**Hand-over note: trolley pump, after the visit on Tuesday**

The customer builds ink and wash trolleys for printing works. There is no electricity at the drums, only shop air, so they want a small air-operated double diaphragm pump. They will take 8,000 a year.

**Duty**
- 15 L/min of water at free delivery on 6 bar air. The air line's relief valve is set at 7 bar.
- It must start dry and lift liquid 1 m out of a drum.
- Operators shut the outlet at the nozzle and leave the air on. The pump must stand that at 7 bar and restart by itself.
- About 250 hours of full flow a year, with one service a year by the site's fitter using ordinary hand tools.

**Liquids and surroundings**
- Water-based inks, dilute acids and alkaline cleaners, 5 to 50 °C, with lumps up to 0.5 mm.
- Wet floors and wash-down. The air is filtered to 5 micron.
- People work beside the trolley, so there must be no open exhaust jet.

**Fitting the trolley**
- Room for the pump: 220 wide, 155 deep, 225 high, in mm, including everything that sticks out except hose fittings.
- Four M6 studs on 133 (across the width) by 62.
- The air hose ends in a 1/4 NPT male fitting. Liquid hoses end in 1/4 NPT male at some sites and 1/2 NPT female at others. Both must go on without adaptors.
- One person hangs it in place with one hand: 1.6 kg at most.

**Price**
Works cost of no more than 75 dollars, tooling apart. They have an offer near that already.

**Our means**
We have the usual shops: sheet-metal work, milling, turning, grinding, injection moulding, die casting, welding and assembly. Suppliers cover forgings, rubber goods, springs, plating, heat treatment, sintered parts, castings and standard hardware.

The designer's answer:

### What 15 L/min and 7 bar ask for

Two diaphragms on one rod pump in turn. I take a free diameter of 76 mm and plates that leave the rubber free from 31 mm outward. The mean diameter is 53.5 mm, so the working area is about 2,250 mm². With a working stroke of 16.8 mm that gives just under 38 mL, and 15 L/min needs about 400 strokes a minute. A 60 mm diaphragm would save some size but needs about 550, which means more wear for the same ink. At 400 a minute, 250 hours make 6 million strokes a year.

The worst loads come at 7 bar. The chamber rims are forced apart by 0.7 × π × 40.5² = 3.6 kN. If the pump runs dry on to its end stop, the rod takes about 0.7 × 2,250 = 1.6 kN.

### The air valve stands upright between the clamps

The main valve's barrel is 95 mm long. Laid across the pump it can't enter the 51.8 mm between the two rim clamps, so it would have to stand in front of them. Its axis would then be 61 mm from the rod instead of 42, and the pump 159 mm deep against the 155 allowed. Upright, the barrel fits between the clamps and the depth is 139.9 mm.

The liquid pipes stand at the outer ends of the domes, which the width of 220 allows. One tube along the bottom carries the feet and the rear suction port. One along the top carries the upright delivery port, whose 32 mm the height allows.

### Plastic where the liquid goes

Alkaline cleaners rule out aluminium. Cast stainless would stand the liquids, but the two domes hold about 23 cm³ each. At the same wall they would add 0.32 kg, which takes a 1.4 kg pump over 1.6, and castings with machined joints would eat into the 75 dollars. Polypropylene (PP) resists the liquids and moulds cheaply, so chambers, manifolds and valve seats are PP. The dome is 3.7 mm thick, and its plain membrane stress is 0.7 × 37 / (2 × 3.7) = 3.5 MPa. The places to watch are where pipes and ribs meet the rim.

No metal touches the liquid. The stainless stud that holds each diaphragm is moulded into a PP outer plate.

### One nut round each rim

A ring of eight screws would hold the 3.6 kN at 450 N each. It would also add sixteen screws and nuts and press the plastic at points, with the rim free to bow between them. A V-band presses nearly all round and closes with one nut. The diaphragm's rim bead, 4.8 mm high, is squeezed into 4.1 mm.

The diaphragm is a thermoplastic elastomer 1.5 mm thick. Its convolution measures 25.9 mm along the curve, and the straight distance at full stroke is 24.4 mm, so it rolls without pulling taut.

### Balls that lumps can't block

Flaps would need a hinge or a flexing strip. Loose balls need neither and turn as they work. They are PTFE, 12.7 mm across, because PTFE sinks in ink where a PP ball would float. Each sits on a 9.5 mm bore and lifts 3.5 mm between four moulded fingers. The narrowest way through is then 2.7 mm, between ball and seat edge.

### Reversing without a dead point

If the rod threw the main valve directly, a slow stroke could leave the valve halfway, where its 4 mm lands cover the 3 mm ports, and the pump would stand. A spring toggle gets past that point but has to snap 6 million times a year. I use a small pilot valve instead. The inner plates push it across near the end of each stroke, and it sends air to one end of the main spool. Until the pilot has really changed over, the main valve keeps driving the rod.

The pilot trips about 1.1 mm before a plate meets its stop. Its O-rings cross only 0.6 mm holes. O-rings on the main spool would have to cross 3 mm holes and would be cut, so that spool seals by its fit alone: hardened 420 stainless, ground to 0.01 mm of play in its own sleeve. The 5 micron filter makes this possible. Air at 7 bar on 11 mm moves it with 66 N, and a rubber bumper stops it at each end.

The rod is 420 stainless, 7.95 mm across, in two acetal glands with a lip seal behind each.

### An exhaust through the housing

Inlet cap, valve body, housing, muffler and muffler cap are one stack on four 1/4 in bolts. Spent air enters the hollow housing and leaves through a porous polyethylene frame at the rear. Posts on the muffler cap carry the bolt load past that frame. The air-side mouldings are glass-filled PP, which is stiffer under the bolts.

### What 8,000 a year pays for

That number pays for moulds. One chamber mould serves both sides. The manifold bores are formed by a long core drawn out at one end, which a bought plug then closes. The core is 11.1 mm across at the plug's thread and has only 0.35° of draft, so the far end is still over 9 mm across. O-ring bores in the housing and valve body are moulded small and finished on a lathe, since moulding draft would upset the squeeze.

Each liquid port is a spigot with 1/2 NPT outside and 1/4 NPT inside. The suction spigot's outer thread is moulded, as no tool reaches it between the feet.

Spools, sleeves and rod are turned from bar. Inner plates are turned aluminium, anodised. Gaskets and bumpers are cut from nitrile sheet. Balls, seals, clips, screws, clamps and muffler are bought.

### Putting it together

1. The pilot sleeve and spool, then the rod seals and glands, go into the housing.
2. The main valve is built in its body, and the air stack is bolted up.
3. The rod slides in. The plates and diaphragms screw on, and the two outer hexagons are tightened against each other.
4. The chambers go on, with the V-bands.
5. Seats and balls are laid on the suction manifold, and the pump is set on it and screwed down. The discharge side follows in the same way.
6. Every pump is tested for leaks, priming and stall.

### Check against the brief

- **Flow, 15 L/min:** to be tested. It needs about 400 strokes a minute.
- **Dry lift of 1 m:** to be tested.
- **Lumps of 0.5 mm:** met. The narrowest way through is 2.7 mm and the bores are 8.8 mm or more.
- **Shut outlet at 7 bar, and restart:** missed on the chamber's strength, restart to be tested. I estimate 19 to 21 MPa at points where the chamber's pipes and ribs meet its rim, about twice what PP endures under repeated load. Before release the chamber must be made thicker there, by as much as a stress calculation for 50 °C asks, and then be pressure-cycled at 7 bar and 50 °C. The V-band outside and the diaphragm inside leave little room for this, so the fit must be checked first. The discharge manifold, housing and valve body also hold 7 bar. Their strength isn't shown here and must be worked out for 50 °C too.
- **A year between services:** missed on the outer plate's strength, the rest to be tested. Diaphragm strain is estimated at 9 to 13% in the working stroke and 16% on the stops. With the rod on its stop, an outer plate with the full 7 bar across it sees an estimated 13 to 14 MPa, without counting its bead groove, and PP endures about 10. Before release the plate must be made thicker, by an amount to be worked out for 50 °C with the groove counted. With the rod on its stop only about 2 mm is free under the dome, so the fit there must be checked too.
- **Liquids, 5 to 50 °C, and wash-down:** materials chosen to suit, to be tested. PP carries less pressure when hot.
- **Size:** met, 191 × 140 × 201 mm over plugs and bolt ends, in a room of 220 × 155 × 225.
- **Mass:** met, about 1.4 kg against 1.6.
- **Studs:** met, with four 8 mm slots on 133 × 62.
- **Ports:** met, with both threads to size on each liquid port, and 1/4 NPT in the inlet cap for the air hose. The five 1/4 NPT threads are cut with a bought standard tap in the 11.1 mm hole that the tables give. The 11.7 mm hole that our machines otherwise tap would leave the crests 0.3 mm lower all round. The threads seal with PTFE tape and get a leak test at 7 bar.
- **No open jet:** met, all exhaust passes the muffler.
- **Hand tools:** met, with spanners, circlip pliers and a screwdriver. The manifold screws must come out before a chamber does.
- **75 dollars:** not costed, so still open. Bought parts, mouldings, machining and assembly must be priced before release. Moulded bodies, the shared chamber mould and bought hardware serve it.

Neither of the changes called for above is in the model yet: it still has the thinner chambers and outer plates.

Two trade-offs remain. The rod has 19 mm between its stops and may use all of it when running fast or dry. The main spool's plain fit leaks an estimated 3 to 6 L/min of free air.

design.py (build123d, millimetres) builds the pieces and their assembly, and ends with product, the parts list, where each made piece names the folder of its shop programs. Its other words: bodies: what moves as one, the first standing still; joins: how the copies of a body hold; joints: a tree, each at 0 in the pose drawn; holds_by: the pair that keeps a setting, or hand, or load; stops: copies that meet at the end of a range; followers: pushed along until they touch; order: each copy with the way it comes from, and how far; show: about six seconds of the product at work; pushed: stays until it is moved on; slings: cloth or cord fast to two bodies; yearly: how many are made in a year; spec: the ratings, loads, sizes and flows of such a product. Part 1 of 2:

FILE: design.py
"""Air-operated double diaphragm pump, 1/4 inch, polypropylene."""
from functools import cache
from math import acos, atan, cos, degrees, radians, sin, sqrt, tan

from build123d import *


# Layout
AXIS_Z, LOWER_Z, UPPER_Z = 89.5, 20, 169  # rod, suction tube, discharge tube
VALVE_X, DIAPHRAGM_X = 66.5, 34.5
DRAFT = 0.6
SLOPE = tan(radians(DRAFT))

# Threads: major diameter, pitch
NPT_D, NPT_PITCH, NPT_DEPTH = 13.5, 1.411, 11  # 1/4 NPT to ASME B1.20.1: sizes at the mouth, taper 1 in 16; sealed with PTFE tape
NPT_DRILL = 11.1  # the tables' hole for a standard tap; no mould core may be wider at the thread
PORT_D, PORT_PITCH, PORT_THREAD, PORT_DEPTH, TAPER = 21.3, 1.814, 13.5, 1.25, 1 / 16  # 1/2 NPT
SCREW_D, SCREW_PITCH, SCREW_L = 4.83, 0.794, 25.4  # 10-32 UNF
BOLT_D, BOLT_PITCH, BOLT_L, FINE_PITCH = 6.35, 1.27, 127, 0.907  # 1/4-20 UNC, 1/4-28 UNF
SINK, RUN_OUT = 0.4, 2.5  # chamfer at a tapped hole's mouth, and plain hole under its thread

# Flange joints and check valves
FLANGE, FLANGE_T, FLANGE_R, SCREW_GRID, SCREW_HOLE = 45, 9.5, 6, 33, 5.6
JOINT_LOW, JOINT_UP = 36, 139
SEAT_D, SEAT_H, SEAT_BORE, BALL_D, LIFT = 30, 12, 9.5, 12.7, 3.5
SEAL_ID, SEAL_CORD, SEAL_BED, SEAL_GROOVE = 22, 2.5, 2, 3.2
GATE_FLAT = SEAT_D / 2 - 0.6  # keeps the seat's gate scar off its pocket
CAGE_D, CAGE_BORE, PASSAGE, STOP_ANGLE = 27.2, 19.5, 11, 35
BALL_Z = SEAT_H / 2 + sqrt(BALL_D**2 - SEAT_BORE**2) / 2
SCREW_SEAT = FLANGE_T - SLOPE * SCREW_GRID / 2 + 0.02

# Manifolds
TUBE_D, PLUG_X, PLUG_L, PLUG_BOSS, PORT_L, PORT_BOSS = 19, 96, 8.5, 22.5, 32, 21.8
FOOT_W, FOOT_L, FOOT_T, FOOT_WALL, SLOT_W, SLOT_Y = 24, 79, 5, 3.2, 8, 31
WASHER_SEAT = 16.6  # takes a 1/4 in or M8 washer

# Chambers and diaphragms
RIM_R, RIM_T, MOUTH_R, NECK_R, WEDGE = 44.5, 3.5, 33.5, 35.5, 25
DOME_X, DOME_R, DOME_WALL, HUB_X, HUB_D = 25, 39, 3.7, 68.5, 17.5
DOME_BLEND, RIB_RUN_OUT = 10, 20  # the radius from the dome into its V flange, and the angle at which the ribs end in it
NECK_BLEND = 10  # from the housing's cones into their V flanges
DIAPHRAGM_R, DIAPHRAGM_T, GRIP, BEAD_R, BEAD_T, BEAD_H = 43, 1.5, 1.3, 40.5, 4.8, 1.4
WAVE_IN, WAVE_OUT, WAVE_H, LIP_R = 15.5, 38, 5.5, 6  # the convolution, and the rounded lips that it rolls on
PLATE_D, PLATE_T, PLATE_EDGE = 37, 2, 5
EYE_R, EYE_W, EYE_H, EYE_GROOVE, EYE_ROOM = 7.5, 2.2, 1.2, 1, 0.7  # the diaphragm's inner bead, its groove in the outer plate, and its room to bulge each way
OUTER_T, OUTER_HUB, SPANNER = 5.8, 7, 12.7  # 1/2 in spanner
STROKE = 19
STUD_D, STUD_PITCH, STUD_DRILL, STUD_HOLE, STUD_L = 5, 0.8, 4.2, 5.3, 11  # M5
COLLAR_D, COLLAR_H, STUD_HEAD, STUD_HEAD_H = 8.5, 4, 22, 2.5
ROD_BORE, ROD_D, ROD_TAP, ROD_HOLE = 8.1, 7.95, 12, 8.4
CUP_D, CUP_L, GLAND_PRESS, GLAND_L, GLAND_FLANGE = 12, 3.3, 0.04, 7.5, 17
ROD_END = DIAPHRAGM_X - DIAPHRAGM_T / 2 - PLATE_T
STOP_X = ROD_END - STROKE / 2

# Air stack, front to rear
BOLT_X, BOLT_Z, BOLT_HOLE, LOBE_R, WAIST, PEAK = 14.25, 22.25, 6.8, 7, 16.5, 35.5
FACE_Y, FRONT_Y, INSIDE_Y, REAR_Y, FLOOR_X, WALL = -26, -25.5, -22.5, 32, 20, 3.5
CUP_X = FLOOR_X - GLAND_L - CUP_L
GASKET_T, GASKET_GAP, CHANNEL = 1.5, 1.3, 3
BODY_T, BARREL_D, BARREL_END = 29.4, 25.4, 47.5
CAP_T, INLET_D, INLET_H, MUFFLER_T, WASHER_T = 6, 32, 20.5, 12.7, 1.6
VALVE_Y = FACE_Y - GASKET_GAP - BODY_T / 2
CAP_Y = VALVE_Y - BODY_T / 2 - GASKET_GAP
DECK_W, DECK_FRONT, DECK_Z = 45, -23.5, 36.5
LABEL_W, LABEL_L, LABEL_T, LABEL_R, LABEL_HOLE, LABEL_Z = 41.5, 52.5, 0.5, 1, 3.2, 35.3
LABEL_Y = (DECK_FRONT + REAR_Y) / 2
LABEL_HOLES = [(17.5, -23), (-17.5, 23)]

# Main valve: supply in the middle, then the chamber ports, then the exhausts
PORT_STEP, SIGNAL_Z, MAIN_SHIFT = 10, 30, 3.5
BODY_BORE, SLEEVE_END, SLEEVE_BORE, SPOOL_D, SLEEVE_HOLE = 17, 33, 11, 10.99, 3  # the spool is ground to suit its own sleeve, and seals by that fit alone
MOUTH_D, MOUTH_Z, CLIP_Z, CLIP_GROOVE, CLIP_W = 19, 37.2, 42, 20, 1.1  # DIN 472, 19 x 1
MOUTH_LEAD, MOUTH_ANGLE = 1.5, 15  # lead-in for the end cap's O-ring
RAMP_ANGLE, RAMP_R = 20, 1  # the circlip groove's inner flank bears no load: it slopes and is rounded, to lead the O-ring on into its seat
BUMPER_D, BUMPER_BORE, BUMPER_T, BUMPER_SQUEEZE = 17.4, 7, 1.5, 0.3
BUMPER_Z, CAP_TOP = SLEEVE_END - BUMPER_SQUEEZE, CLIP_Z + 0.1  # the bumpers press the circlips to the far side of their grooves
END_CAP_H = CAP_TOP - BUMPER_Z - BUMPER_T
CORD, GLAND_DEPTH, GROOVE_W = 1.5, 1.2, 2  # O-rings

# Pilot valve: supply in the middle, then the signal ports, then the exhausts
PILOT_Y, PILOT_STEP, PILOT_SHIFT, PILOT_SEAT, PILOT_END = -16.5, 6, 1.8, 12, 21.9
PILOT_BORE, PILOT_D, PILOT_NECK, PILOT_RING = 6.5, 6.4, 5, 4  # O-rings 4 x 1.5
PILOT_HOLE, SIGNAL_HOLE, PILOT_PORT = 1, 0.6, 2  # the O-rings cross only the fine signal holes, which also brake the main spool
PILOT_RINGS = [-16, -PILOT_STEP, PILOT_STEP, 16]
PILOT_TIP, PILOT_OVER = STOP_X + PILOT_SHIFT, 0.4  # the plates stop on the glands before the E-clips meet the sleeve
E_ROOT, E_WIDTH, E_Z, E_POCKET = 4, 0.75, PILOT_TIP - 1.95, 9.6  # DIN 6799 size 4
RING_ROOT, RING_W, RING_T = 11.25, 0.75, 0.64  # retaining ring ASME B18.27 NA1-46, for a shaft of 15/32 in

# V-band clamps; angles run from the front over the top
BAND_R, BAND_T, BAND_W, PIN_R, PIN_D = 47.6, 0.8, 17.2, 53, 9.2
HEAD_ANGLE, TRUNNION_ANGLE, BOLT_LEAN, SPACER_L = 7.5, -30, 21, 14

SUB = Mode.SUBTRACT
BASE = (Align.CENTER, Align.CENTER, Align.MIN)
FLIP = Rot(180, 0, 0)
TO_X, TO_LEFT, TO_FRONT, TO_REAR = Rot(0, 90, 0), Rot(0, -90, 0), Rot(90, 0, 0), Rot(-90, 0, 0)
SIDES = [Rot(0, 0, 0), Rot(0, 0, 180)]
BOLTS = [(x, z) for x in (-BOLT_X, BOLT_X) for z in (-BOLT_Z, BOLT_Z)]


def outline(points):
    """A face through (u, v) corners; a third number rounds that corner."""
    with BuildSketch() as sketch:
        Polygon(*[p[:2] for p in points], align=None)
        for u, v, radius in (p for p in points if len(p) == 3):
            fillet(sketch.vertices().sort_by_distance((u, v, 0))[0], radius)
    return sketch.sketch


def turned(profile):
    """A (radius, height) profile revolved about Z."""
    with BuildPart() as part:
        with BuildSketch(Plane.XZ):
            add(outline(profile))
        revolve(axis=Axis.Z)
    return part.part


def mirrored(half):
    """A profile's upper half, with its image below."""
    return [(p[0], -p[1], *p[2:]) for p in reversed(half)] + half


def grooved(radius, grooves):
    """The corners of (middle, width, root diameter) grooves in a cylinder, rising."""
    return [p for z, w, d in sorted(grooves) for p in ((radius, z - w / 2), (d / 2, z - w / 2), (d / 2, z + w / 2), (radius, z + w / 2))]


def pin(d, length, draft=DRAFT):
    """A drafted core pin or boss standing on z = 0."""
    return turned([(0, 0), (d / 2, 0), (d / 2 - length * tan(radians(draft)), length), (0, length)])


def drafted(sketch, height, draft=DRAFT):
    """A sketch raised from z = 0, narrowing as it goes."""
    with BuildPart() as part:
        extrude(sketch, amount=height, taper=draft)
    return part.part


def parted(sketch, half):
    """An (x, z) sketch drawn out both ways along Y, widest on the mould's parting."""
    with BuildPart() as part:
        add(TO_FRONT * drafted(sketch, half))
        mirror(about=Plane.XZ)
    return part.part


def box_face(width, height, radius=0, at=(0, 0)):
    with BuildSketch() as sketch:
        with Locations(at):
            RectangleRounded(width, height, radius) if radius else Rectangle(width, height)
    return sketch.sketch


def seam(edges, test):
    """The edges that pass the test along their whole length."""
    return edges.filter_by(lambda e: all(test(e @ t) for t in (0, 0.3, 0.5, 1)))


def tapped(d, drill, depth, taper=0, sink=SINK):
    """A countersunk, tapped hole, its mouth on z = 0. A pipe thread narrows by its taper."""
    r, core, floor = d / 2, drill / 2, -depth - RUN_OUT
    return turned([(0, 0), (r + sink, 0), (r, -sink), (r - taper * depth / 2, -depth), (core, -depth), (core, floor), (0, floor - 0.6 * core)])


# Liquid side

@cache
def flange(*neck):
    """A square flange standing on the joint, with a neck of that (radius, height) profile blended in."""
    with BuildPart() as part:
        add(TO_FRONT * drafted(box_face(FLANGE, 2 * FLANGE_T), FLANGE / 2))
        split(bisect_by=Plane.XY)
        fillet(seam(part.edges(), lambda p: min(abs(p.X), abs(p.Y)) > FLANGE / 2 - 1), FLANGE_R)
        fillet(seam(part.edges(), lambda p: p.Z > FLANGE_T - 1 and max(abs(p.X), abs(p.Y)) > FLANGE / 2 - 3), 1)
        add(turned([(0, 1), (neck[0][0], 1), *neck, (0, neck[-1][1])]))
        split(bisect_by=Plane.XZ)
        fillet(seam(part.edges(), lambda p: abs(p.Z - FLANGE_T) < 0.3 and abs(Vector(p.X, p.Y).length - neck[0][0]) < 0.01), 1.5)
        mirror(about=Plane.XZ)
    return part.part


@cache
def flange_core(reach, cage=0, tip=PASSAGE / 2 - 0.1):
    """The room in a flange: seat pocket, screw holes, coring, and a passage or a ball cage so high."""
    floor, mouth, guide, throat = SEAT_H / 2, SEAT_D / 2 + 0.1, BALL_D / 2 + 0.4, SEAT_BORE / 2
    stop = lambda r: (r, BALL_Z + LIFT + (BALL_D / 2 / cos(radians(STOP_ANGLE)) - r) / tan(radians(STOP_ANGLE)))
    bore = [(guide + 0.2, floor), stop(guide), stop(throat), (throat - 0.35, reach)] if cage else [(PASSAGE / 2 + 0.2, floor), (tip, reach)]
    with BuildPart() as core:
        if cage:
            add(turned([(0, floor), (CAGE_BORE / 2, floor), (CAGE_BORE / 2 - 0.2, cage), (3, cage + 4), (0, cage + 4)]))
            for angle in (45, -45):  # four fingers guide the ball and stop it
                with BuildSketch(Plane.XZ.rotated((0, 0, angle))):
                    Polygon((-1.15, 0), (1.15, 0), (1.45, reach), (-1.45, reach), align=None)
                extrude(amount=CAGE_D / 2, both=True, mode=SUB)
        add(turned([(0, 0), (mouth + 0.1, 0), (mouth, floor), *bore, (0, reach)]))
        with BuildSketch() as coring:
            Rectangle(FLANGE - 5.2, FLANGE - 5.2)
            Circle(mouth + 2.4, mode=SUB)
            with GridLocations(SCREW_GRID, SCREW_GRID, 2, 2):
                Circle(SCREW_HOLE / 2 + 3, mode=SUB)
            fillet([v for v in coring.vertices() if abs(v.Y) > 1], 0.8)
        extrude(amount=FLANGE_T - WALL, taper=1)
        with GridLocations(SCREW_GRID, SCREW_GRID, 2, 2):
            add(pin(SCREW_HOLE + 0.2, FLANGE_T + 0.5))
    return core.part


def tube():
    """A manifold's tube along X, from the plug boss to its round end."""
    r, boss = TUBE_D / 2, PLUG_BOSS / 2
    return TO_X * turned([(0, -PLUG_X), (boss, -PLUG_X), (boss, 10 - PLUG_X, 2), (r, 12.5 - PLUG_X, 2), (r, VALVE_X + r, r - 0.1), (0, VALVE_X + r)])


def tube_core():
    """The long, polished core, drawn out through the plug's hole. Its slight draft keeps the far end over 9 across."""
    r, tip = NPT_DRILL / 2, VALVE_X + 6.3
    return TO_X * turned([(0, -PLUG_X), (r, -PLUG_X), (r - (PLUG_X + tip) * tan(radians(0.35)), tip, 2), (0, tip)])


def port():
    """A tapered 1/2 NPT spigot on a boss that stands on the tube's axis."""
    r, boss, tip = PORT_D / 2, PORT_BOSS / 2, (PORT_D - TAPER * (PORT_THREAD - PORT_DEPTH)) / 2
    return turned([(0, -1), (boss, -1, 1), (boss - 0.13, 11), (r + 0.08, 11), (r, PORT_L - PORT_THREAD), (tip, PORT_L - PORT_DEPTH), (tip - PORT_DEPTH, PORT_L), (0, PORT_L)])


def suction_port():
    """Between the feet no tool reaches the spigot, so its thread is moulded."""
    cone = atan(TAPER / 2)
    lead = PORT_PITCH / cos(cone)  # along the cone
    with BuildPart() as part:
        add(port())
        for turn in range(8):
            r, z = (PORT_D - TAPER * turn * PORT_PITCH) / 2, PORT_L - PORT_THREAD + turn * PORT_PITCH
            with BuildLine():
                Helix(lead, lead, r, (0, 0, z), cone_angle=-degrees(cone))
            with BuildSketch(Plane.XZ):
                with Locations((r - PORT_DEPTH, z)):
                    Trapezoid(1.74, PORT_DEPTH + 0.1, 60, rotation=90, align=(Align.CENTER, Align.MAX))
            sweep(is_frenet=True, mode=SUB)
    return part.part


def port_core():
    return Pos(0, 0, PORT_L) * FLIP * pin(NPT_DRILL - 0.1, PORT_L)


UPPER_FLANGES = [Pos(x, 0, JOINT_UP - UPPER_Z) for x in (-VALVE_X, VALVE_X)]
LOWER_FLANGES = [Pos(x, 0, JOINT_LOW - LOWER_Z) * FLIP for x in (-VALVE_X, VALVE_X)]
FEET = [Pos(x, 0, -LOWER_Z) for x in (-VALVE_X, VALVE_X)]
PLUG_MOUTH = Pos(-PLUG_X, 0, 0) * TO_LEFT


def discharge_cores():
    return [place * flange_core(UPPER_Z - JOINT_UP, 21.5) for place in UPPER_FLANGES]


@cache
def discharge_moulding():
    with BuildPart() as part:
        add(tube())
        add(port())
        fillet(part.edges(Select.NEW), 1.5)
        for place in UPPER_FLANGES:
            add(place * flange((CAGE_D / 2, 23, 7), (7, 28.5)))
            fillet(part.edges(Select.NEW), 2.5)
        add([*discharge_cores(), tube_core(), port_core()], mode=SUB)
    return part.part


def make_discharge_manifold():
    with BuildPart() as part:
        add(discharge_moulding())
        with Locations(PLUG_MOUTH, Pos(0, 0, PORT_L)):
            add(tapped(NPT_D, NPT_DRILL, NPT_DEPTH, TAPER), mode=SUB)
    return part.part


@cache
def foot(end_wall):
    """A channel foot standing on z = 0. Its outer cheek rises to end_wall."""
    end, r = FOOT_L / 2, TUBE_D / 2
    cheek = [(end, 0), (end, 9.5, 1), (r + 0.6, 12, 4), (r + 0.5, end_wall)]
    floor = [(end + 1, FOOT_T + 0.1), (r - 1, FOOT_T + 3, 4), (r - 1, end_wall + 1), (end + 1, end_wall + 1)]
    with BuildPart() as trough:
        with BuildSketch(Plane.YZ):
            add(outline(floor))
        extrude(amount=FOOT_W / 2, both=True)
        add(Pos(0, end + 1, 0) * TO_FRONT * drafted(box_face(FOOT_W - 2 * FOOT_WALL, 80), end), mode=Mode.INTERSECT)
        fillet(seam(trough.edges(), lambda p: abs(p.X) > 5 and p.Y < end + 1.1 and (p.Z < FOOT_T + 4 or p.Y < r + 4)).filter_by(lambda e: e.center().Y < end), 1)
        with BuildSketch(Plane((0, SLOT_Y, FOOT_T)).rotated((-DRAFT, 0, 0))):  # the washer's seat
            SlotCenterPoint((0, 10), (0, 0), WASHER_SEAT)
        extrude(amount=4)
    with BuildPart() as part:
        with BuildSketch(Plane.YZ):
            add(outline(cheek + [(-p[0], *p[1:]) for p in reversed(cheek)]))
        extrude(amount=FOOT_W / 2, both=True)
        add(TO_REAR * drafted(box_face(FOOT_W, 80), end), mode=Mode.INTERSECT)
        fillet(seam(part.edges(), lambda p: abs(p.X) > 5 and p.Y > 5).filter_by(lambda e: e.center().Z > 1), 0.8)
        add(trough, mode=SUB)
        mirror(about=Plane.XZ)
        with Locations((FOOT_W / 2 - FOOT_WALL, 0, LOWER_Z - 1.5)):
            Box(FOOT_W, FOOT_L, FOOT_W, align=(Align.MAX, Align.CENTER, Align.MIN), mode=SUB)
    return part.part


@cache
def sole_cores():
    """The mounting slots, and the coring under the feet and the drain boss."""
    with BuildPart() as under_foot:
        add(drafted(box_face(FOOT_W - 2 * FOOT_WALL, 48, 2.5), LOWER_Z, 1))
        with BuildSketch(Plane.YZ):
            roof = [(25, 0), (25, 2), (6.5, 4.5), (5.8, 13)]
            Polygon(*roof, *[(-y, z) for y, z in reversed(roof)], align=None)
        extrude(amount=FOOT_W / 2, both=True, mode=Mode.INTERSECT)
        with BuildSketch():
            with Locations((0, SLOT_Y + 10), (0, -SLOT_Y - 10)):
                SlotCenterToCenter(20, SLOT_W + 0.2, rotation=90)
        extrude(amount=FOOT_T + 1, taper=1)
    with BuildPart() as cores:
        with Locations(*FEET):
            add(under_foot)
        add(Pos(0, 0, FOOT_T - LOWER_Z) * pin(PORT_BOSS - 6, 9.5, 1))
        add(TO_X * turned([(0, -PLUG_X), (TUBE_D / 2 - 0.8, -PLUG_X), (TUBE_D / 2 - 0.8, VALVE_X + 10, 7), (0, VALVE_X + 10)]), mode=SUB)
        add(TO_REAR * pin(TUBE_D - 1.8, PORT_L), mode=SUB)
    return cores.part


def suction_cores():
    return [place * flange_core(JOINT_LOW - LOWER_Z, tip=PASSAGE / 2 - 0.3) for place in LOWER_FLANGES]  # ends within the tube's core near the plug


@cache
def suction_moulding():
    rise, boss = JOINT_LOW - LOWER_Z, PORT_BOSS / 2 + 0.2
    with BuildPart() as part:
        add(tube())
        add(FLIP * turned([(0, -1), (boss, -1, 1), (boss, LOWER_Z - FOOT_T), (0, LOWER_Z - FOOT_T)]))
        fillet(part.edges(Select.NEW), 1.5)
        add(TO_REAR * suction_port())
        with Locations(*LOWER_FLANGES):
            add(flange((TUBE_D / 2 - 0.08, rise)))
        add([FEET[0] * foot(LOWER_Z - 1.5), FEET[1] * foot(JOINT_LOW - FLANGE_T + 1)])
        add([*suction_cores(), tube_core(), TO_REAR * port_core(), sole_cores()], mode=SUB)
    return part.part


def make_suction_manifold():
    with BuildPart() as part:
        add(suction_moulding())
        with Locations(PLUG_MOUTH, Pos(0, PORT_L, 0) * TO_REAR):
            add(tapped(NPT_D, NPT_DRILL, NPT_DEPTH, TAPER), mode=SUB)
    return part.part


def rim(way, neck=NECK_R):
    """The profile of a V flange, from its bead groove to its neck; way is 1 outboard of the diaphragm and -1 inboard."""
    face, back = GRIP / 2, GRIP / 2 + RIM_T
    points = [(BEAD_R - 1.6, face), (BEAD_R - 1.1, face + BEAD_H), (BEAD_R + 1.1, face + BEAD_H), (BEAD_R + 1.6, face),
              (RIM_R, face), (RIM_R, back), (neck, back + (RIM_R - neck) * tan(radians(WEDGE)))]
    return [(r, DIAPHRAGM_X + way * x) for r, x in points]


CHAMBER_TOP = Pos(VALVE_X, 0, JOINT_UP - AXIS_Z) * FLIP
CHAMBER_FOOT = Pos(VALVE_X, 0, JOINT_LOW - AXIS_Z)
ELBOWS = [(23.5, 9.5), (-28.5, 10.5)]  # height and radius of the outlet and inlet pipes


@cache
def chamber_room():
    """The dome's inside with its rounded lip, and the two passages that its core forms."""
    face = DIAPHRAGM_X + GRIP / 2
    with BuildSketch() as section:
        with Locations((0, DOME_X)):
            Circle(DOME_R - DOME_WALL)
        split(bisect_by=Plane.ZX.offset(face))
        with Locations((0, face)):
            Rectangle(2 * BEAD_R, GRIP / 2, align=(Align.CENTER, Align.MAX))
        split(bisect_by=Plane.YZ)
        fillet(section.vertices().sort_by_distance((MOUTH_R, face, 0))[0], LIP_R)
    with BuildPart() as room:
        revolve(TO_X * TO_FRONT * section.sketch, Axis.X)
        for z, r in ELBOWS:
            for x, width, top in ((VALVE_X - 24, PASSAGE + 1.4, 30.6), (VALVE_X, PASSAGE + 0.8, 29.6), (VALVE_X + 4, 7, 27.5)):
                low = abs(z) + x - VALVE_X - (r - DOME_WALL) * sqrt(2)
                with BuildSketch(Plane.YZ.offset(x)):
                    with Locations((0, (top + low) / 2 * z / abs(z))):
                        RectangleRounded(width, top - low, min(width, top - low) * 0.45)
            loft(ruled=True)
    return room.part


def chamber_cores():
    return [CHAMBER_TOP * flange_core(JOINT_UP - AXIS_Z - 24.5), CHAMBER_FOOT * flange_core(AXIS_Z - JOINT_LOW - 24.5, 20)]


def hub_core():
    return Pos(HUB_X, 0, 0) * TO_LEFT * turned([(0, 0), (6.2, 0), (4.3, 1.2), (4.1, 5, 1), (0, 5)])

@cache
def make_outer_chamber():
    with BuildPart() as ribs:
        with Locations(Pos(DOME_X, 0, 0) * TO_X):
            Sphere(DOME_R + 3.2)
        add(Pos(DIAPHRAGM_X + 4, 0, 0) * TO_X * pin(2 * NECK_R + 3, HUB_X, RIB_RUN_OUT), mode=Mode.INTERSECT)
        add(TO_FRONT * drafted(box_face(4 * HUB_X, 3.2), RIM_R), mode=Mode.INTERSECT)
        fillet(seam(ribs.edges(), lambda p: abs(p.Z) > 0.5).filter_by(lambda e: e.center().X > DIAPHRAGM_X + 5 and e.center().Y < -1), 0.9)
        mirror(about=Plane.XZ)
    with BuildSketch() as shell:
        with Locations((0, DOME_X)):
            Circle(DOME_R)
        split(bisect_by=Plane.ZX.offset(DIAPHRAGM_X + 4))
        split(bisect_by=Plane.YZ)
        add(outline([(MOUTH_R - 2, DIAPHRAGM_X + GRIP / 2), *rim(1, MOUTH_R - 2)]))
        fillet(shell.vertices().sort_by_distance((*rim(1)[-1], 0))[0], DOME_BLEND)
    with BuildPart() as part:
        revolve(TO_X * TO_FRONT * shell.sketch, Axis.X)
        add(ribs)
        fillet(seam(part.edges(Select.NEW), lambda p: abs((p - Vector(DOME_X, 0, 0)).length - DOME_R) < 0.01), 1.5)
        add(TO_X * turned([(0, 55), (HUB_D / 2, 55), (HUB_D / 2, HUB_X, 1), (0, HUB_X)]))
        fillet(part.edges(Select.NEW), 1.5)
        with BuildSketch(Plane.XY.offset(-2.5)):
            with Locations((HUB_X - 5.3, 0)):
                RectangleRounded(10, 2.4, 1)
        extrude(amount=16, both=True)
        for (z, r), end in zip(ELBOWS, (JOINT_UP - AXIS_Z - 8, JOINT_LOW - AXIS_Z + 8)):
            way = z / abs(z)
            with BuildLine(Plane.XZ):
                FilletPolyline((VALVE_X, end), (VALVE_X, z), (VALVE_X - 15, z - 15 * way), radius=r + 1)
            with BuildSketch(Plane.XY.offset(end)):
                with Locations((VALVE_X, 0)):
                    Circle(r)
            sweep()
            with Locations(Pos(VALVE_X - 2, 0, 26 * way) * TO_LEFT):
                Cylinder(9, 24, align=BASE)
        add([CHAMBER_TOP * flange((ELBOWS[0][1] - 2.5, 12)), CHAMBER_FOOT * flange((CAGE_D / 2, 25, 2))])
        add([chamber_room(), hub_core(), *chamber_cores()], mode=SUB)
    return part.part


def make_valve_seat():
    """It is a little lower than its two pockets, so that the flanges close on each other. Its grooves grip the seals by their outside. It is gated on a flat of its rim."""
    r, top, groove = SEAT_D / 2, SEAT_H / 2, SEAL_ID / 2 + SEAL_CORD - 0.1
    land, bed, wall = top - 0.1, top - SEAL_BED, groove - SEAL_GROOVE
    with BuildPart() as part:
        add(turned([(r, 0), (r - 0.06, land), (groove, land), (groove, bed), (wall, bed), (wall, land), (wall - 0.8, land), (wall - 0.9, 1.6), (7.6, 1.6), (7.4, top - 0.5),
                    (5.7, top - 0.4), (5.3, top), (SEAT_BORE / 2, top), (SEAT_BORE / 2 - 0.06, 0)]))
        mirror(about=Plane.XY)
        with BuildSketch(Plane.XZ):
            add(outline([(GATE_FLAT - 0.06, -top), (SEAT_D, -top), (SEAT_D, top), (GATE_FLAT - 0.06, top), (GATE_FLAT, 0)]))
        extrude(amount=r, both=True, mode=SUB)
    return part.part


def make_diaphragm():
    """One broad convolution of three arcs of equal radius, which rolls through the stroke without pulling taut, between a bead at its rim and one round its eye."""
    flank = (WAVE_OUT - WAVE_IN) / 4
    with BuildPart() as part:
        with BuildSketch(Plane.XZ):
            with BuildLine():
                edge = Line((COLLAR_D / 2 + 0.05, 0), (WAVE_IN, 0))
                for end in ((WAVE_IN + flank, WAVE_H / 2), (WAVE_OUT - flank, WAVE_H / 2), (WAVE_OUT, 0)):
                    edge = TangentArc(edge @ 1, end, tangent=edge % 1)
                Line(edge @ 1, (DIAPHRAGM_R, 0))
            trace(line_width=DIAPHRAGM_T)
            with Locations((BEAD_R, 0)):
                RectangleRounded(2.2, BEAD_T, 0.8)
            with Locations((EYE_R, DIAPHRAGM_T / 2)):
                RectangleRounded(EYE_W, 2 * EYE_H, 0.8)
        revolve(axis=Axis.Z)
    return part.part


def hexagon(across, height, bevel=0.5):
    """A hexagon head standing on z = 0, its top corners turned off."""
    with BuildPart() as part:
        with BuildSketch():
            RegularPolygon(across / 2, 6, major_radius=False, rotation=30)
        extrude(amount=height)
        add(turned([(0, 0), (across * 0.6, 0), (across * 0.6, height - bevel), (across / 2 - 0.05, height), (0, height)]), mode=Mode.INTERSECT)
    return part.part


def stud_blank(shank, head):
    """The stud's (radius, height) profile for a shank and a round head of those diameters."""
    r, collar, top = shank / 2, COLLAR_D / 2, COLLAR_H + STUD_HEAD_H
    return [(0, -STUD_L), (r, -STUD_L), (r, 0), (collar, 0), (collar, COLLAR_H - 0.4), (collar + 0.4, COLLAR_H), (head / 2, COLLAR_H), (head / 2, top), (0, top)]


def make_stud():
    """Its collar lands on the inner plate, so the screw's load stays in metal. Its wide head backs the outer plate and takes its torque."""
    with BuildPart() as part:
        with BuildSketch():
            RegularPolygon(STUD_HEAD / 2, 6, major_radius=False)
        extrude(amount=2 * STUD_L, both=True)
        add(turned(stud_blank(STUD_D, 2 * STUD_HEAD)), mode=Mode.INTERSECT)
    return part.part


def make_outer_plate():
    """It squeezes the diaphragm's middle, and the groove under it traps the inner bead, which seals round the stud."""
    mouth, root, r = EYE_W / 2 + EYE_ROOM + 0.4, EYE_W / 2 + EYE_ROOM, WAVE_IN + PLATE_EDGE
    groove = [(EYE_R - mouth, 0), (EYE_R - root, EYE_GROOVE), (EYE_R + root, EYE_GROOVE), (EYE_R + mouth, 0)]
    with BuildPart() as part:
        add(turned([(0, 0), *groove, (r, 0, PLATE_EDGE), (r, OUTER_T, 0.5), (15, OUTER_T, 2), (13.2, OUTER_HUB, 2), (0, OUTER_HUB)]))
        with BuildSketch(Plane.XY.offset(OUTER_HUB)):
            RegularPolygon(SPANNER / 2, 6, major_radius=False, rotation=30)
        extrude(amount=6, taper=DRAFT)
        with Locations((0, 0, OUTER_HUB)):
            add(pin(6, 6, -1), mode=SUB)
        with Locations((0, 0, -GRIP)):
            add(make_stud(), mode=SUB)
    return part.part


PLATE_RIM = PLATE_T - PLATE_EDGE + sqrt(PLATE_EDGE**2 - (PLATE_D / 2 - WAVE_IN)**2)


def make_inner_plate():
    """Its large radius faces the diaphragm."""
    with BuildPart() as part:
        with BuildSketch(Plane.XZ):
            with BuildLine():
                Polyline((WAVE_IN, PLATE_T), (STUD_HOLE / 2, PLATE_T), (STUD_HOLE / 2, 0), (PLATE_D / 2, 0), (PLATE_D / 2, PLATE_RIM))
                TangentArc((WAVE_IN, PLATE_T), (PLATE_D / 2, PLATE_RIM), tangent=(1, 0))
            make_face()
        revolve(axis=Axis.Z)
    return part.part


def make_rod():
    with BuildPart() as part:
        add(turned(mirrored([(ROD_D / 2, ROD_END - 1), (ROD_D / 2 - 0.4, ROD_END), (0, ROD_END)])))
        with Locations(Pos(0, 0, ROD_END), FLIP * Pos(0, 0, ROD_END)):
            add(tapped(STUD_D, STUD_DRILL, ROD_TAP, sink=(STUD_HOLE - STUD_D) / 2), mode=SUB)
    return part.part


def make_gland():  # turned, since a moulding can't hold the press fit
    """The rod's bearing. A light, knurled press fit holds it over the rod seal; its flange stops the inner plate, and is chamfered for a lever."""
    r, bore, rim, top = (CUP_D + GLAND_PRESS) / 2, ROD_BORE / 2, GLAND_FLANGE / 2, STOP_X - FLOOR_X
    return turned([(bore, -GLAND_L), (r - 0.4, -GLAND_L), (r, 0.7 - GLAND_L), (r, 0), (rim - 0.5, 0), (rim, 0.5), (rim, top), (bore, top)])


def make_rod_seal():  # U-cup 8 x 12 x 3
    return turned([(4.1, 0), (5.9, 0), (6.2, 3), (5.4, 3), (5, 1.3), (4.6, 3), (3.8, 3)])


# Air side

def stack_outline():
    """The six-cornered outline of the inlet cap, the valve body and their gaskets."""
    with BuildSketch() as sketch:
        toward = Vector(BOLT_X, BOLT_Z - PEAK)
        touch = Vector(0, PEAK) + toward.rotate(Axis.Z, 90 - degrees(acos(LOBE_R / toward.length))).normalized() * sqrt(toward.length**2 - LOBE_R**2)
        half = [(WAIST, BOLT_Z), (touch.X, touch.Y), (0, PEAK), (-touch.X, touch.Y), (-WAIST, BOLT_Z)]
        Polygon(*half, *[(-x, -z) for x, z in half], align=None)
        with Locations(*BOLTS):
            Circle(LOBE_R)
        fillet([v for v in sketch.vertices() if abs(abs(v.X) - WAIST) < 0.01 and abs(v.Y) < BOLT_Z], 2)
    return sketch.sketch


def rear_outline(inset=0):
    with BuildSketch() as sketch:
        RectangleRounded(2 * (BOLT_X + LOBE_R - inset), 2 * (BOLT_Z + LOBE_R - inset), LOBE_R - inset)
    return sketch.sketch


def channel(*points):
    """An air channel through the points, and its twin half a turn away."""
    with BuildSketch() as sketch:
        with BuildLine(mode=Mode.PRIVATE) as path:
            FilletPolyline(*points, radius=3) if len(points) > 2 else Line(*points)
        for turn in (0, 180):
            SlotArc(path.wire(), CHANNEL, rotation=turn)
    return sketch.sketch


def supply_slot():
    return channel((0, 0), (4.5, 0))


def chamber_slots():
    return channel((0, PORT_STEP), (PILOT_STEP, PORT_STEP))


def exhaust_slots():
    return channel((0, 2 * PORT_STEP), (5, 2 * PORT_STEP))


def air_channels():
    """Pilot signals to the ends of the main spool, and pilot exhausts to the main exhausts."""
    with BuildSketch() as sketch:
        add(channel((-PILOT_STEP, 0), (-PILOT_STEP, SIGNAL_Z - PILOT_STEP), (0, SIGNAL_Z)))
        add(channel((2 * PILOT_STEP, 0), (2 * PILOT_STEP, 13), (5, 2 * PORT_STEP), (0, 2 * PORT_STEP)))
    return sketch.sketch


def bolt_pins(front, rear):
    """The four bolt holes along Y, narrowest on y = 0."""
    r = BOLT_HOLE / 2
    hole = TO_REAR * turned([(0, front), (r - front * SLOPE, front), (r, 0), (r + rear * SLOPE, rear), (0, rear)])
    return [Pos(x, 0, z) * hole for x, z in BOLTS]


@cache
def air_room():
    """The right air chamber with the bores that its core forms."""
    face = DIAPHRAGM_X - GRIP / 2
    with BuildPart() as room:
        add(TO_X * turned([(0, FLOOR_X), (24, FLOOR_X, 3), (WAVE_OUT - 2.5, face, LIP_R), (BEAD_R, face), (BEAD_R, DIAPHRAGM_X), (0, DIAPHRAGM_X)]))
        with Locations(Pos(FLOOR_X, 0, 0) * TO_LEFT):
            add(pin(CUP_D - 0.25, FLOOR_X - CUP_X - 0.15))
            add(pin(ROD_HOLE + 0.3, FLOOR_X - CUP_X + 3.2))
        with Locations(*[Pos(FLOOR_X, PILOT_Y / 2, z) * TO_LEFT for z in (-5, 5)]):  # coring between the two seats
            add(pin(2.6, FLOOR_X - CUP_X))
        with Locations(Pos(FLOOR_X, PILOT_Y, 0)):
            add(TO_LEFT * pin(PILOT_SEAT - 0.3, FLOOR_X))
            add(TO_X * pin(PILOT_HEAD + 0.7, 4, -3))
        with Locations(Pos(FLOOR_X + 3, FACE_Y + 6.3, -PORT_STEP - 1.6) * TO_LEFT):
            add(pin(6, FLOOR_X + 10, 1.5))
    return room.part


@cache
def deck_room():
    """The nameplate's recess with its notch, and the coring under it."""
    with BuildSketch() as coring:
        Rectangle(LABEL_W - 2.5, LABEL_L - 2.5)
        with Locations(*LABEL_HOLES):
            Rectangle(6.4, 6.4, mode=SUB)
    with BuildPart() as room:
        with BuildSketch():
            Rectangle(LABEL_W + 0.4, LABEL_L + 0.4)
            with Locations((0, LABEL_L / 2)):
                Rectangle(12.5, 3.2)
        extrude(amount=DECK_Z - LABEL_Z)
        add(drafted(coring.sketch, 7.2, 1).mirror(Plane.XY))
        with Locations(*LABEL_HOLES):
            add(FLIP * pin(2.3, 7.2, 0.5))
    return Pos(0, LABEL_Y, LABEL_Z) * room.part


@cache
def exhaust_room():
    """The housing's hollow, round the pilot's tube, the rod's bosses and the chamber passages."""
    wide, high, tube_r = FLOOR_X - WALL + 0.5, BOLT_Z + LOBE_R - WALL, PILOT_SEAT / 2 + 2.7
    side = mirrored([(wide, BOLT_Z - 6), (BOLT_X - 6, BOLT_Z - 6, 3), (BOLT_X - 6, high)])
    with BuildPart() as room:
        add(Pos(0, REAR_Y, 0) * TO_FRONT * drafted(outline(side + [(-p[0], -p[1], *p[2:]) for p in side]), REAR_Y - INSIDE_Y))
        bosses = [(way * (CUP_X + 3.5), 6, tube_r - 0.15, tube_r - 0.15, way) for way in (1, -1)]
        for x, half, end, r, lean in [(0, FLOOR_X, PILOT_Y + tube_r, tube_r, 0), *bosses]:
            with BuildSketch(Plane.YZ.offset(x).rotated((0, 0, -lean))):
                add(outline(mirrored([(end, r - 0.1, r - 0.6), (FACE_Y, r + 0.4)])))
            extrude(amount=half, both=True, mode=SUB)
        for way in (1, -1):
            add(Pos(-5 * way, INSIDE_Y, 11.5 * way) * TO_REAR * drafted(box_face(30, 12.6), 7.5, 2), mode=SUB)
    return room.part


@cache
def housing_moulding():
    with BuildPart() as part:
        add(TO_REAR * drafted(rear_outline(-0.35), REAR_Y))
        add(TO_FRONT * drafted(rear_outline(-0.35), -FRONT_Y))
        add(Pos(0, INSIDE_Y, 0) * TO_FRONT * drafted(stack_outline(), INSIDE_Y - FACE_Y))
        with BuildSketch(Plane.XY.offset(BOLT_Z + 3)):
            edge = [(DECK_W / 2 + DECK_FRONT * SLOPE, DECK_FRONT), (DECK_W / 2, 0), (DECK_W / 2 - REAR_Y * SLOPE, REAR_Y)]
            Polygon(*edge, *[(-x, y) for x, y in reversed(edge)], align=None)
        extrude(amount=DECK_Z - BOLT_Z - 3)
        neck, *lip = reversed(rim(-1, NECK_R - 0.5))
        for turn in (TO_X, TO_LEFT):
            add(turn * turned([(0, FLOOR_X - WALL), (23.5, FLOOR_X - WALL), (*neck, NECK_BLEND), *lip, (0, DIAPHRAGM_X - GRIP / 2)]))
        add([exhaust_room(), deck_room(), air_room(), Rot(0, 180, 0) * air_room(), *bolt_pins(FACE_Y, REAR_Y)], mode=SUB)
        with Locations((0, FACE_Y, 0)):
            for sketch, depth in ((air_channels(), 1.5), (channel((-12, 5), (-12, 14)), 1.5), (chamber_slots(), 8), (exhaust_slots(), 4)):
                add((TO_FRONT * drafted(sketch, depth)).mirror(Plane.XZ), mode=SUB)
            with GridLocations(PILOT_STEP, 0, 5, 1):
                add(TO_REAR * pin(PILOT_PORT, 5), mode=SUB)
    return part.part


def relief(bore, depth, flat, reach):
    """The ramped groove at a port, over which a sleeve's O-rings pass without meeting an edge."""
    return [(bore / 2, -reach), (bore / 2 + depth, -flat), (bore / 2 + depth, flat), (bore / 2, reach)]


def lead_in(bore, depth, length):
    """The cone at a seat's mouth in the air chamber's floor."""
    return [(bore / 2, FLOOR_X - length), (bore / 2 + depth, FLOOR_X)]


PILOT_PORTS = [i * PILOT_STEP for i in range(-2, 3)]
PILOT_WALL = [(PILOT_SEAT / 2, -FLOOR_X), *[(r, port + z) for port in PILOT_PORTS for r, z in relief(PILOT_SEAT, 0.35, 1, 2)], *lead_in(PILOT_SEAT, 0.45, 1.5)]
GLAND_WALL = [(CUP_D / 2, CUP_X), *lead_in(CUP_D, 0.3, 0.8)]


def make_centre_housing():
    with BuildPart() as part:
        add(housing_moulding())
        with Locations(Pos(0, PILOT_Y, 0) * TO_LEFT):
            add(turned([(0, -FLOOR_X), *PILOT_WALL, (0, FLOOR_X)]), mode=SUB)
        with Locations(TO_X, TO_LEFT):
            add(turned([(0, CUP_X), *GLAND_WALL, (0, FLOOR_X)]), mode=SUB)
    return part.part


def barrel_core():
    return Pos(0, 0, BARREL_END) * FLIP * pin(BODY_BORE - 0.15, BARREL_END, 0.5)


@cache
def valve_moulding():
    half = BODY_T / 2
    front, rear = Pos(0, -half, 0) * TO_REAR, Pos(0, half, 0) * TO_FRONT
    with BuildSketch() as pockets:
        add(box_face(2 * WAIST - 6, 2 * BOLT_Z, 1))
        Polygon((0, PEAK - 3), (-BOLT_X, BOLT_Z + 4.5), (-BOLT_X, -BOLT_Z - 4.5), (0, 3 - PEAK), (BOLT_X, -BOLT_Z - 4.5), (BOLT_X, BOLT_Z + 4.5), align=None)
        Rectangle(2 * WAIST - 6, 2 * PEAK, mode=Mode.INTERSECT)
        with Locations(*BOLTS):
            Rectangle(11.6, 11.6, mode=SUB)
        Rectangle(18, 8, mode=SUB)
    with BuildPart() as coring:
        add(front * drafted(pockets.sketch, half - 1.5))
        for slots in (air_channels(), channel((-12, 5), (-12, 14)), channel((0, 5), (6, 5)), channel((0, 15), (2, 15)), channel((2.5, 25), (6, 28), (10.2, 28)), channel((-8.4, 28.2), (-10.2, 28))):
            add(rear * drafted(slots, half - 1.5))
        Cylinder(BODY_BORE / 2 + 2.7, 2 * BARREL_END, mode=SUB)
    with BuildPart() as part:
        add(parted(stack_outline(), half))
        Cylinder(BARREL_D / 2, 2 * BARREL_END)
        fillet(part.edges(Select.NEW), 1.2)
        add([coring.part, barrel_core(), FLIP * barrel_core(), *bolt_pins(-half, half)], mode=SUB)
        add(front * drafted(supply_slot(), half - 2), mode=SUB)
        for slots in (chamber_slots(), exhaust_slots()):
            add(rear * drafted(slots, half - 2), mode=SUB)
        with Locations(*[Pos(0, 0, z) * rear for z in (-SIGNAL_Z, 0, SIGNAL_Z)]):
            add(pin(CHANNEL - 0.4, half - 2), mode=SUB)
    return part.part


RELIEF_R = BODY_BORE / 2 + 0.4
BODY_PORTS = [(r, i * PORT_STEP + z) for i in range(4) for r, z in relief(BODY_BORE, 0.4, 1.7, 2.9)][2:-2]
RAMP_Z = CLIP_Z - (CLIP_GROOVE - MOUTH_D) / 2 / tan(radians(RAMP_ANGLE))
BODY_MOUTH = [(RELIEF_R, MOUTH_Z), (MOUTH_D / 2, MOUTH_Z), (MOUTH_D / 2, RAMP_Z, RAMP_R),
              (CLIP_GROOVE / 2, CLIP_Z), (CLIP_GROOVE / 2, CLIP_Z + CLIP_W), (MOUTH_D / 2, CLIP_Z + CLIP_W),
              (MOUTH_D / 2, BARREL_END - MOUTH_LEAD), (MOUTH_D / 2 + MOUTH_LEAD * tan(radians(MOUTH_ANGLE)), BARREL_END)]


def make_valve_body():
    with BuildPart() as part:
        add(valve_moulding())
        add(turned(mirrored([*BODY_PORTS, *BODY_MOUTH, (0, BARREL_END)])), mode=SUB)
    return part.part


MAIN_PORTS = [i * PORT_STEP for i in range(-2, 3)]
MAIN_RINGS = [(i + 0.5) * PORT_STEP for i in range(-3, 3)]
SLEEVE_D, SLEEVE_ROOT, SLEEVE_NOSE = BODY_BORE - 0.1, BODY_BORE - 2 * GLAND_DEPTH, 15.5
SLEEVE_GROOVES = [(z, GROOVE_W, SLEEVE_ROOT) for z in MAIN_RINGS] + [(z, 4, SLEEVE_ROOT) for z in MAIN_PORTS]
SLEEVE_SHOULDER = SIGNAL_Z - 2
SPOOL_END, SPOOL_CHAMFER = BUMPER_Z - MAIN_SHIFT, 0.4
SPOOL_GROOVES = [(0, 16, 7), (-18.75, 13.5, 7), (18.75, 13.5, 7)]


def cross_holes(heights, d):
    return [Pos(0, 0, z) * turn * Pos(0, 0, -10) * pin(d, 20, 0) for z in heights for turn in (TO_X, TO_FRONT)]


def make_valve_sleeve():
    r, nose = SLEEVE_D / 2, SLEEVE_NOSE / 2
    end = [(r, SLEEVE_SHOULDER), (nose, SLEEVE_SHOULDER), (nose, SLEEVE_END), (SLEEVE_BORE / 2, SLEEVE_END)]
    with BuildPart() as part:
        add(turned(mirrored(end)[:4] + grooved(r, SLEEVE_GROOVES) + end))
        for hole in cross_holes(MAIN_PORTS, SLEEVE_HOLE):
            add(hole, mode=SUB)
    return part.part


def spool_body(d, end, grooves):
    tip = [(d / 2, end - SPOOL_CHAMFER), (d / 2 - SPOOL_CHAMFER, end), (0, end)]
    return turned(mirrored(tip)[:3] + grooved(d / 2, grooves) + tip)


def make_valve_spool():
    return spool_body(SPOOL_D, SPOOL_END, SPOOL_GROOVES)


def make_bumper():
    """Squeezed between sleeve and end cap, it holds the sleeve still and cushions the spool. Signal air passes through its gap."""
    with BuildPart() as part:
        with BuildSketch() as sketch:
            Circle(BUMPER_D / 2)
            Circle(BUMPER_BORE / 2, mode=SUB)
            Rectangle(CHANNEL, BUMPER_D, align=(Align.CENTER, Align.MAX), mode=SUB)
            fillet([v for v in sketch.vertices() if v.Y < -1], 0.5)
        extrude(amount=BUMPER_T)
    return part.part


def make_end_cap():
    top, spigot = END_CAP_H, MOUTH_D / 2 - GLAND_DEPTH
    with BuildPart() as part:
        add(turned([(0, 0), (spigot - 0.5, 0), (spigot, 1.5), (spigot, top - 2.5), (MOUTH_D / 2 - 0.1, top - 2.5), (MOUTH_D / 2 - 0.1, top), (0, top)]))
        with BuildSketch(Plane.XY.offset(top)):
            Circle(5.5)
            Rectangle(12, 2, mode=SUB)
        extrude(amount=-5, taper=1, mode=SUB)
    return part.part


PILOT_SEALS = [(i + 0.5) * PILOT_STEP for i in range(-3, 3)]

PILOT_OD, PILOT_HEAD, PILOT_ROOT, PILOT_CLIP = PILOT_SEAT - 0.1, 14.5, PILOT_SEAT - 2 * GLAND_DEPTH, FLOOR_X + 0.15
PILOT_GROOVES = [(z, GROOVE_W, PILOT_ROOT) for z in PILOT_SEALS + PILOT_PORTS] + [(PILOT_CLIP + RING_W / 2, RING_W, RING_ROOT)]
PILOT_STOP = E_Z - PILOT_SHIFT - PILOT_OVER
E_GROOVES = [(way * (E_Z + E_WIDTH / 2), E_WIDTH, E_ROOT) for way in (-1, 1)]
PILOT_NECKS = [(z, GROOVE_W, PILOT_RING) for z in PILOT_RINGS] + [(z, w, PILOT_NECK) for z, w in ((0, 8), (-11, 6), (11, 6))]
SUPPLY_AND_VENTS, SIGNALS = PILOT_PORTS[::2], PILOT_PORTS[1::2]


def make_pilot_sleeve():
    r, bore, head, pocket = PILOT_OD / 2, PILOT_BORE / 2, PILOT_HEAD / 2, E_POCKET / 2
    with BuildPart() as part:
        add(turned([(pocket, -PILOT_END), (head, -PILOT_END), (head, -FLOOR_X), (r, -FLOOR_X), *grooved(r, PILOT_GROOVES), (r, PILOT_END - 0.2), (r - 0.2, PILOT_END),
                    (pocket, PILOT_END), (pocket, PILOT_STOP), (bore + 0.4, PILOT_STOP), (bore, PILOT_STOP - 0.7), (bore, -PILOT_STOP), (pocket, -PILOT_STOP)]))
        for hole in cross_holes(SUPPLY_AND_VENTS, PILOT_HOLE) + cross_holes(SIGNALS, SIGNAL_HOLE):
            add(hole, mode=SUB)
    return part.part


def make_pilot_spool():
    return spool_body(PILOT_D, PILOT_TIP, PILOT_NECKS + E_GROOVES)


@cache
def inlet_moulding():
    r = INLET_D / 2
    with BuildPart() as boss:
        add(turned([(0, 0), (r + 2.2, 0), (r + 2.2, CAP_T - 0.1), (r, CAP_T - 0.1, 2), (r - 0.3, INLET_H, 1.5), (0, INLET_H)]))
        add(drafted(stack_outline(), INLET_H, 1), mode=Mode.INTERSECT)
    with BuildPart() as part:
        add(drafted(stack_outline(), CAP_T, 1))
        fillet(part.faces().sort_by(Axis.Z)[-1].edges(), 1)
        add(boss)
        add(turned([(0, 2.5), (4.5, 2.5), (NPT_DRILL / 2 - 0.3, 4.5), (NPT_DRILL / 2 - 0.05, INLET_H), (0, INLET_H)]), mode=SUB)
        with BuildSketch():
            SlotOverall(8, CHANNEL)
        extrude(amount=3, mode=SUB)
        add(turned([(9.7, 0), (13.1, 0), (12.5, INLET_H - 4), (10.2, INLET_H - 4)]), mode=SUB)  # coring
        with BuildSketch() as coring:
            RectangleRounded(16, 58, 3)
            Circle(11, mode=SUB)
        add(drafted(coring.sketch, 2.5, 1), mode=SUB)
        with Locations(*BOLTS):
            add(pin(BOLT_HOLE + 0.2, CAP_T), mode=SUB)
    return part.part


def make_inlet_cap():
    with BuildPart() as part:
        add(inlet_moulding())
        with Locations((0, 0, INLET_H)):
            add(tapped(NPT_D, NPT_DRILL, NPT_DEPTH, TAPER), mode=SUB)
    return part.part


def gasket(openings):
    with BuildPart() as part:
        with BuildSketch():
            add(stack_outline())
            add(openings, mode=SUB)
            with Locations(*BOLTS):
                Circle(BOLT_HOLE / 2, mode=SUB)
        extrude(amount=GASKET_T)
    return part.part


def make_inlet_gasket():
    return gasket(supply_slot())


def make_housing_gasket():
    return gasket(air_channels() + chamber_slots() + Circle(CHANNEL / 2))


def make_muffler_cap():
    """Four posts stand on the housing and bear the bolts' load, so that the muffler isn't crushed."""
    with BuildSketch() as posts:
        with Locations(*BOLTS):
            Circle(6.4)
        Rectangle(2 * BOLT_X + 4, 2 * BOLT_Z + 4, mode=Mode.INTERSECT)
    with BuildPart() as part:
        add(drafted(rear_outline(), CAP_T, 1))
        with BuildSketch(Plane.XY.offset(CAP_T)):
            Rectangle(2 * BOLT_X + 6, 2 * BOLT_Z - 14)
            Rectangle(2 * BOLT_X - 14, 2 * BOLT_Z + 6)
        extrude(amount=-2.5, taper=1, mode=SUB)
        with Locations((0, 0, CAP_T)):
            add(drafted(posts.sketch, MUFFLER_T))
        with Locations(*BOLTS):
            add(pin(BOLT_HOLE, CAP_T + MUFFLER_T, -DRAFT), mode=SUB)
    return part.part


def make_nameplate():
    with BuildPart() as part:
        with BuildSketch():
            RectangleRounded(LABEL_W, LABEL_L, LABEL_R)
            with Locations(*LABEL_HOLES):
                Circle(LABEL_HOLE / 2, mode=SUB)
        extrude(amount=LABEL_T)
    return part.part


# Bought parts

def polar(radius, angle):
    """A point of the clamp's plane (y, z)."""
    return Vector(-radius * cos(radians(angle)), radius * sin(radians(angle)))


HEAD, TRUNNION = polar(PIN_R, HEAD_ANGLE), polar(PIN_R, TRUNNION_ANGLE)
BOLT_WAY = Vector(sin(radians(BOLT_LEAN)), -cos(radians(BOLT_LEAN)))
ON_BOLT = Pos(0, TRUNNION.X, TRUNNION.Y) * Rot(180 + BOLT_LEAN, 0, 0)


def make_clamp_band():
    """A strap with a loop at each end, spot welded to three V segments."""
    middle, eye, lap = BAND_R + BAND_T / 2, (PIN_D + BAND_T) / 2, BAND_R + 1.4 * BAND_T
    leave = degrees(acos((lap - eye) / PIN_R))
    with BuildPart() as loop:
        with BuildSketch(Plane.YZ):
            with BuildLine():
                centre = polar(PIN_R, 0)
                ThreePointArc(centre + polar(eye, 180), centre + polar(eye, -90), centre + polar(eye, leave))
                Line(centre + polar(eye, leave), polar(lap, leave))
                ThreePointArc(polar(lap, leave), polar(lap, leave + 5), polar(lap, leave + 12))
            trace(line_width=BAND_T)
        extrude(amount=BAND_W / 2, both=True)
        with BuildSketch(Plane.XZ.offset(PIN_R - eye + 0.5)):
            RectangleRounded(10.2, 30, 4)
        extrude(amount=12, mode=SUB)
    apex, mouth = BAND_R - 1.5, 38
    wedge = lambda r: GRIP / 2 + RIM_T + (RIM_R - r) * tan(radians(WEDGE))
    vee = mirrored([(apex, wedge(apex)), (mouth, wedge(mouth)), (mouth, wedge(mouth) + 1.6), (BAND_R + 0.1, wedge(BAND_R) + 1.6)])
    with BuildPart() as part:
        for start, arc, section in [(HEAD_ANGLE, 360 + TRUNNION_ANGLE - HEAD_ANGLE, mirrored([(BAND_R, BAND_W / 2), (BAND_R + BAND_T, BAND_W / 2)])), *[(a, 111, vee) for a in (0, 116.5, 233)]]:
            with BuildSketch(Plane((0, 0, 0), x_dir=(0, *tuple(polar(1, start))[:2]), z_dir=(0, *tuple(polar(1, start + 90))[:2]))):
                add(outline(section))
            revolve(axis=-Axis.X, revolution_arc=arc)
        add(Rot(-HEAD_ANGLE, 0, 0) * loop.part)
        add(Rot(-TRUNNION_ANGLE, 0, 0) * Rot(0, 180, 0) * loop.part)
    return part.part


def make_t_bolt():
    knee = TRUNNION - BOLT_WAY * ((TRUNNION.X - HEAD.X) / BOLT_WAY.X)
    with BuildPart() as part:
        with BuildLine(Plane.YZ):
            FilletPolyline(*[(p.X, p.Y) for p in (HEAD, knee, TRUNNION + BOLT_WAY * 35.5)], radius=25)
        with BuildSketch(Plane.XY.offset(HEAD.Y)):
            with Locations((0, HEAD.X)):
                Circle(BOLT_D / 2)
        sweep()
        with Locations(Pos(0, HEAD.X, HEAD.Y) * TO_X):
            Cylinder(PIN_D / 2, BAND_W)
        fillet(part.edges(Select.NEW), 1.2)
        with Locations(Pos(0, HEAD.X, HEAD.Y) * TO_X):
            Cylinder(2.8, BAND_W, mode=SUB)
    return part.part


def make_trunnion():
    with BuildPart() as part:
        Cylinder(PIN_D / 2, BAND_W, rotation=(0, 90, 0))
        Cylinder(PIN_D / 2 - 0.1, SPACER_L, align=BASE)
        Cylinder(BOLT_D / 2 + 0.7, SPACER_L + 1)
        Cylinder(3.1, BAND_W, rotation=(0, 90, 0), mode=SUB)
        Cylinder(BOLT_D / 2 + 0.2, 2 * SPACER_L, mode=SUB)
    return part.part


def nut(across, height, bore, collar=None):
    with BuildPart() as part:
        add(hexagon(across, height))
        if collar:
            add(turned([(0, 0), (collar[0] / 2, 0), (collar[0] / 2, collar[1]), (across / 2 - 0.1, collar[1] + 0.6), (0, collar[1] + 0.6)]))
        Cylinder(bore / 2, 2 * height, mode=SUB)
    return part.part


def make_clamp_nut():
    with BuildPart() as part:
        add(turned([(0, 0), (6, 0), (6, 4.5), (5.3, 6.5), (0, 6.5)]))
        with Locations((0, 0, 6.5)):
            add(hexagon(11.1, 5))
        Cylinder(BOLT_D / 2, 24, mode=SUB)
    return part.part


def make_flange_screw():
    with BuildPart() as part:
        add(hexagon(7.9, 4))
        add(turned([(0, -SCREW_L), (SCREW_D / 2, -SCREW_L), (SCREW_D / 2, 0), (4.9, 0), (4.9, 0.8), (0, 0.8)]))
        with Locations((0, 0, 4)):
            Box(1.3, 10, 3.6, mode=SUB)
    return part.part


def make_long_bolt():
    with BuildPart() as part:
        add(hexagon(11.1, 4.5))
        add(FLIP * pin(BOLT_D, BOLT_L, 0))
    return part.part


def make_washer():
    return turned([(3.4, 0), (6.35, 0), (6.35, WASHER_T), (3.4, WASHER_T)])
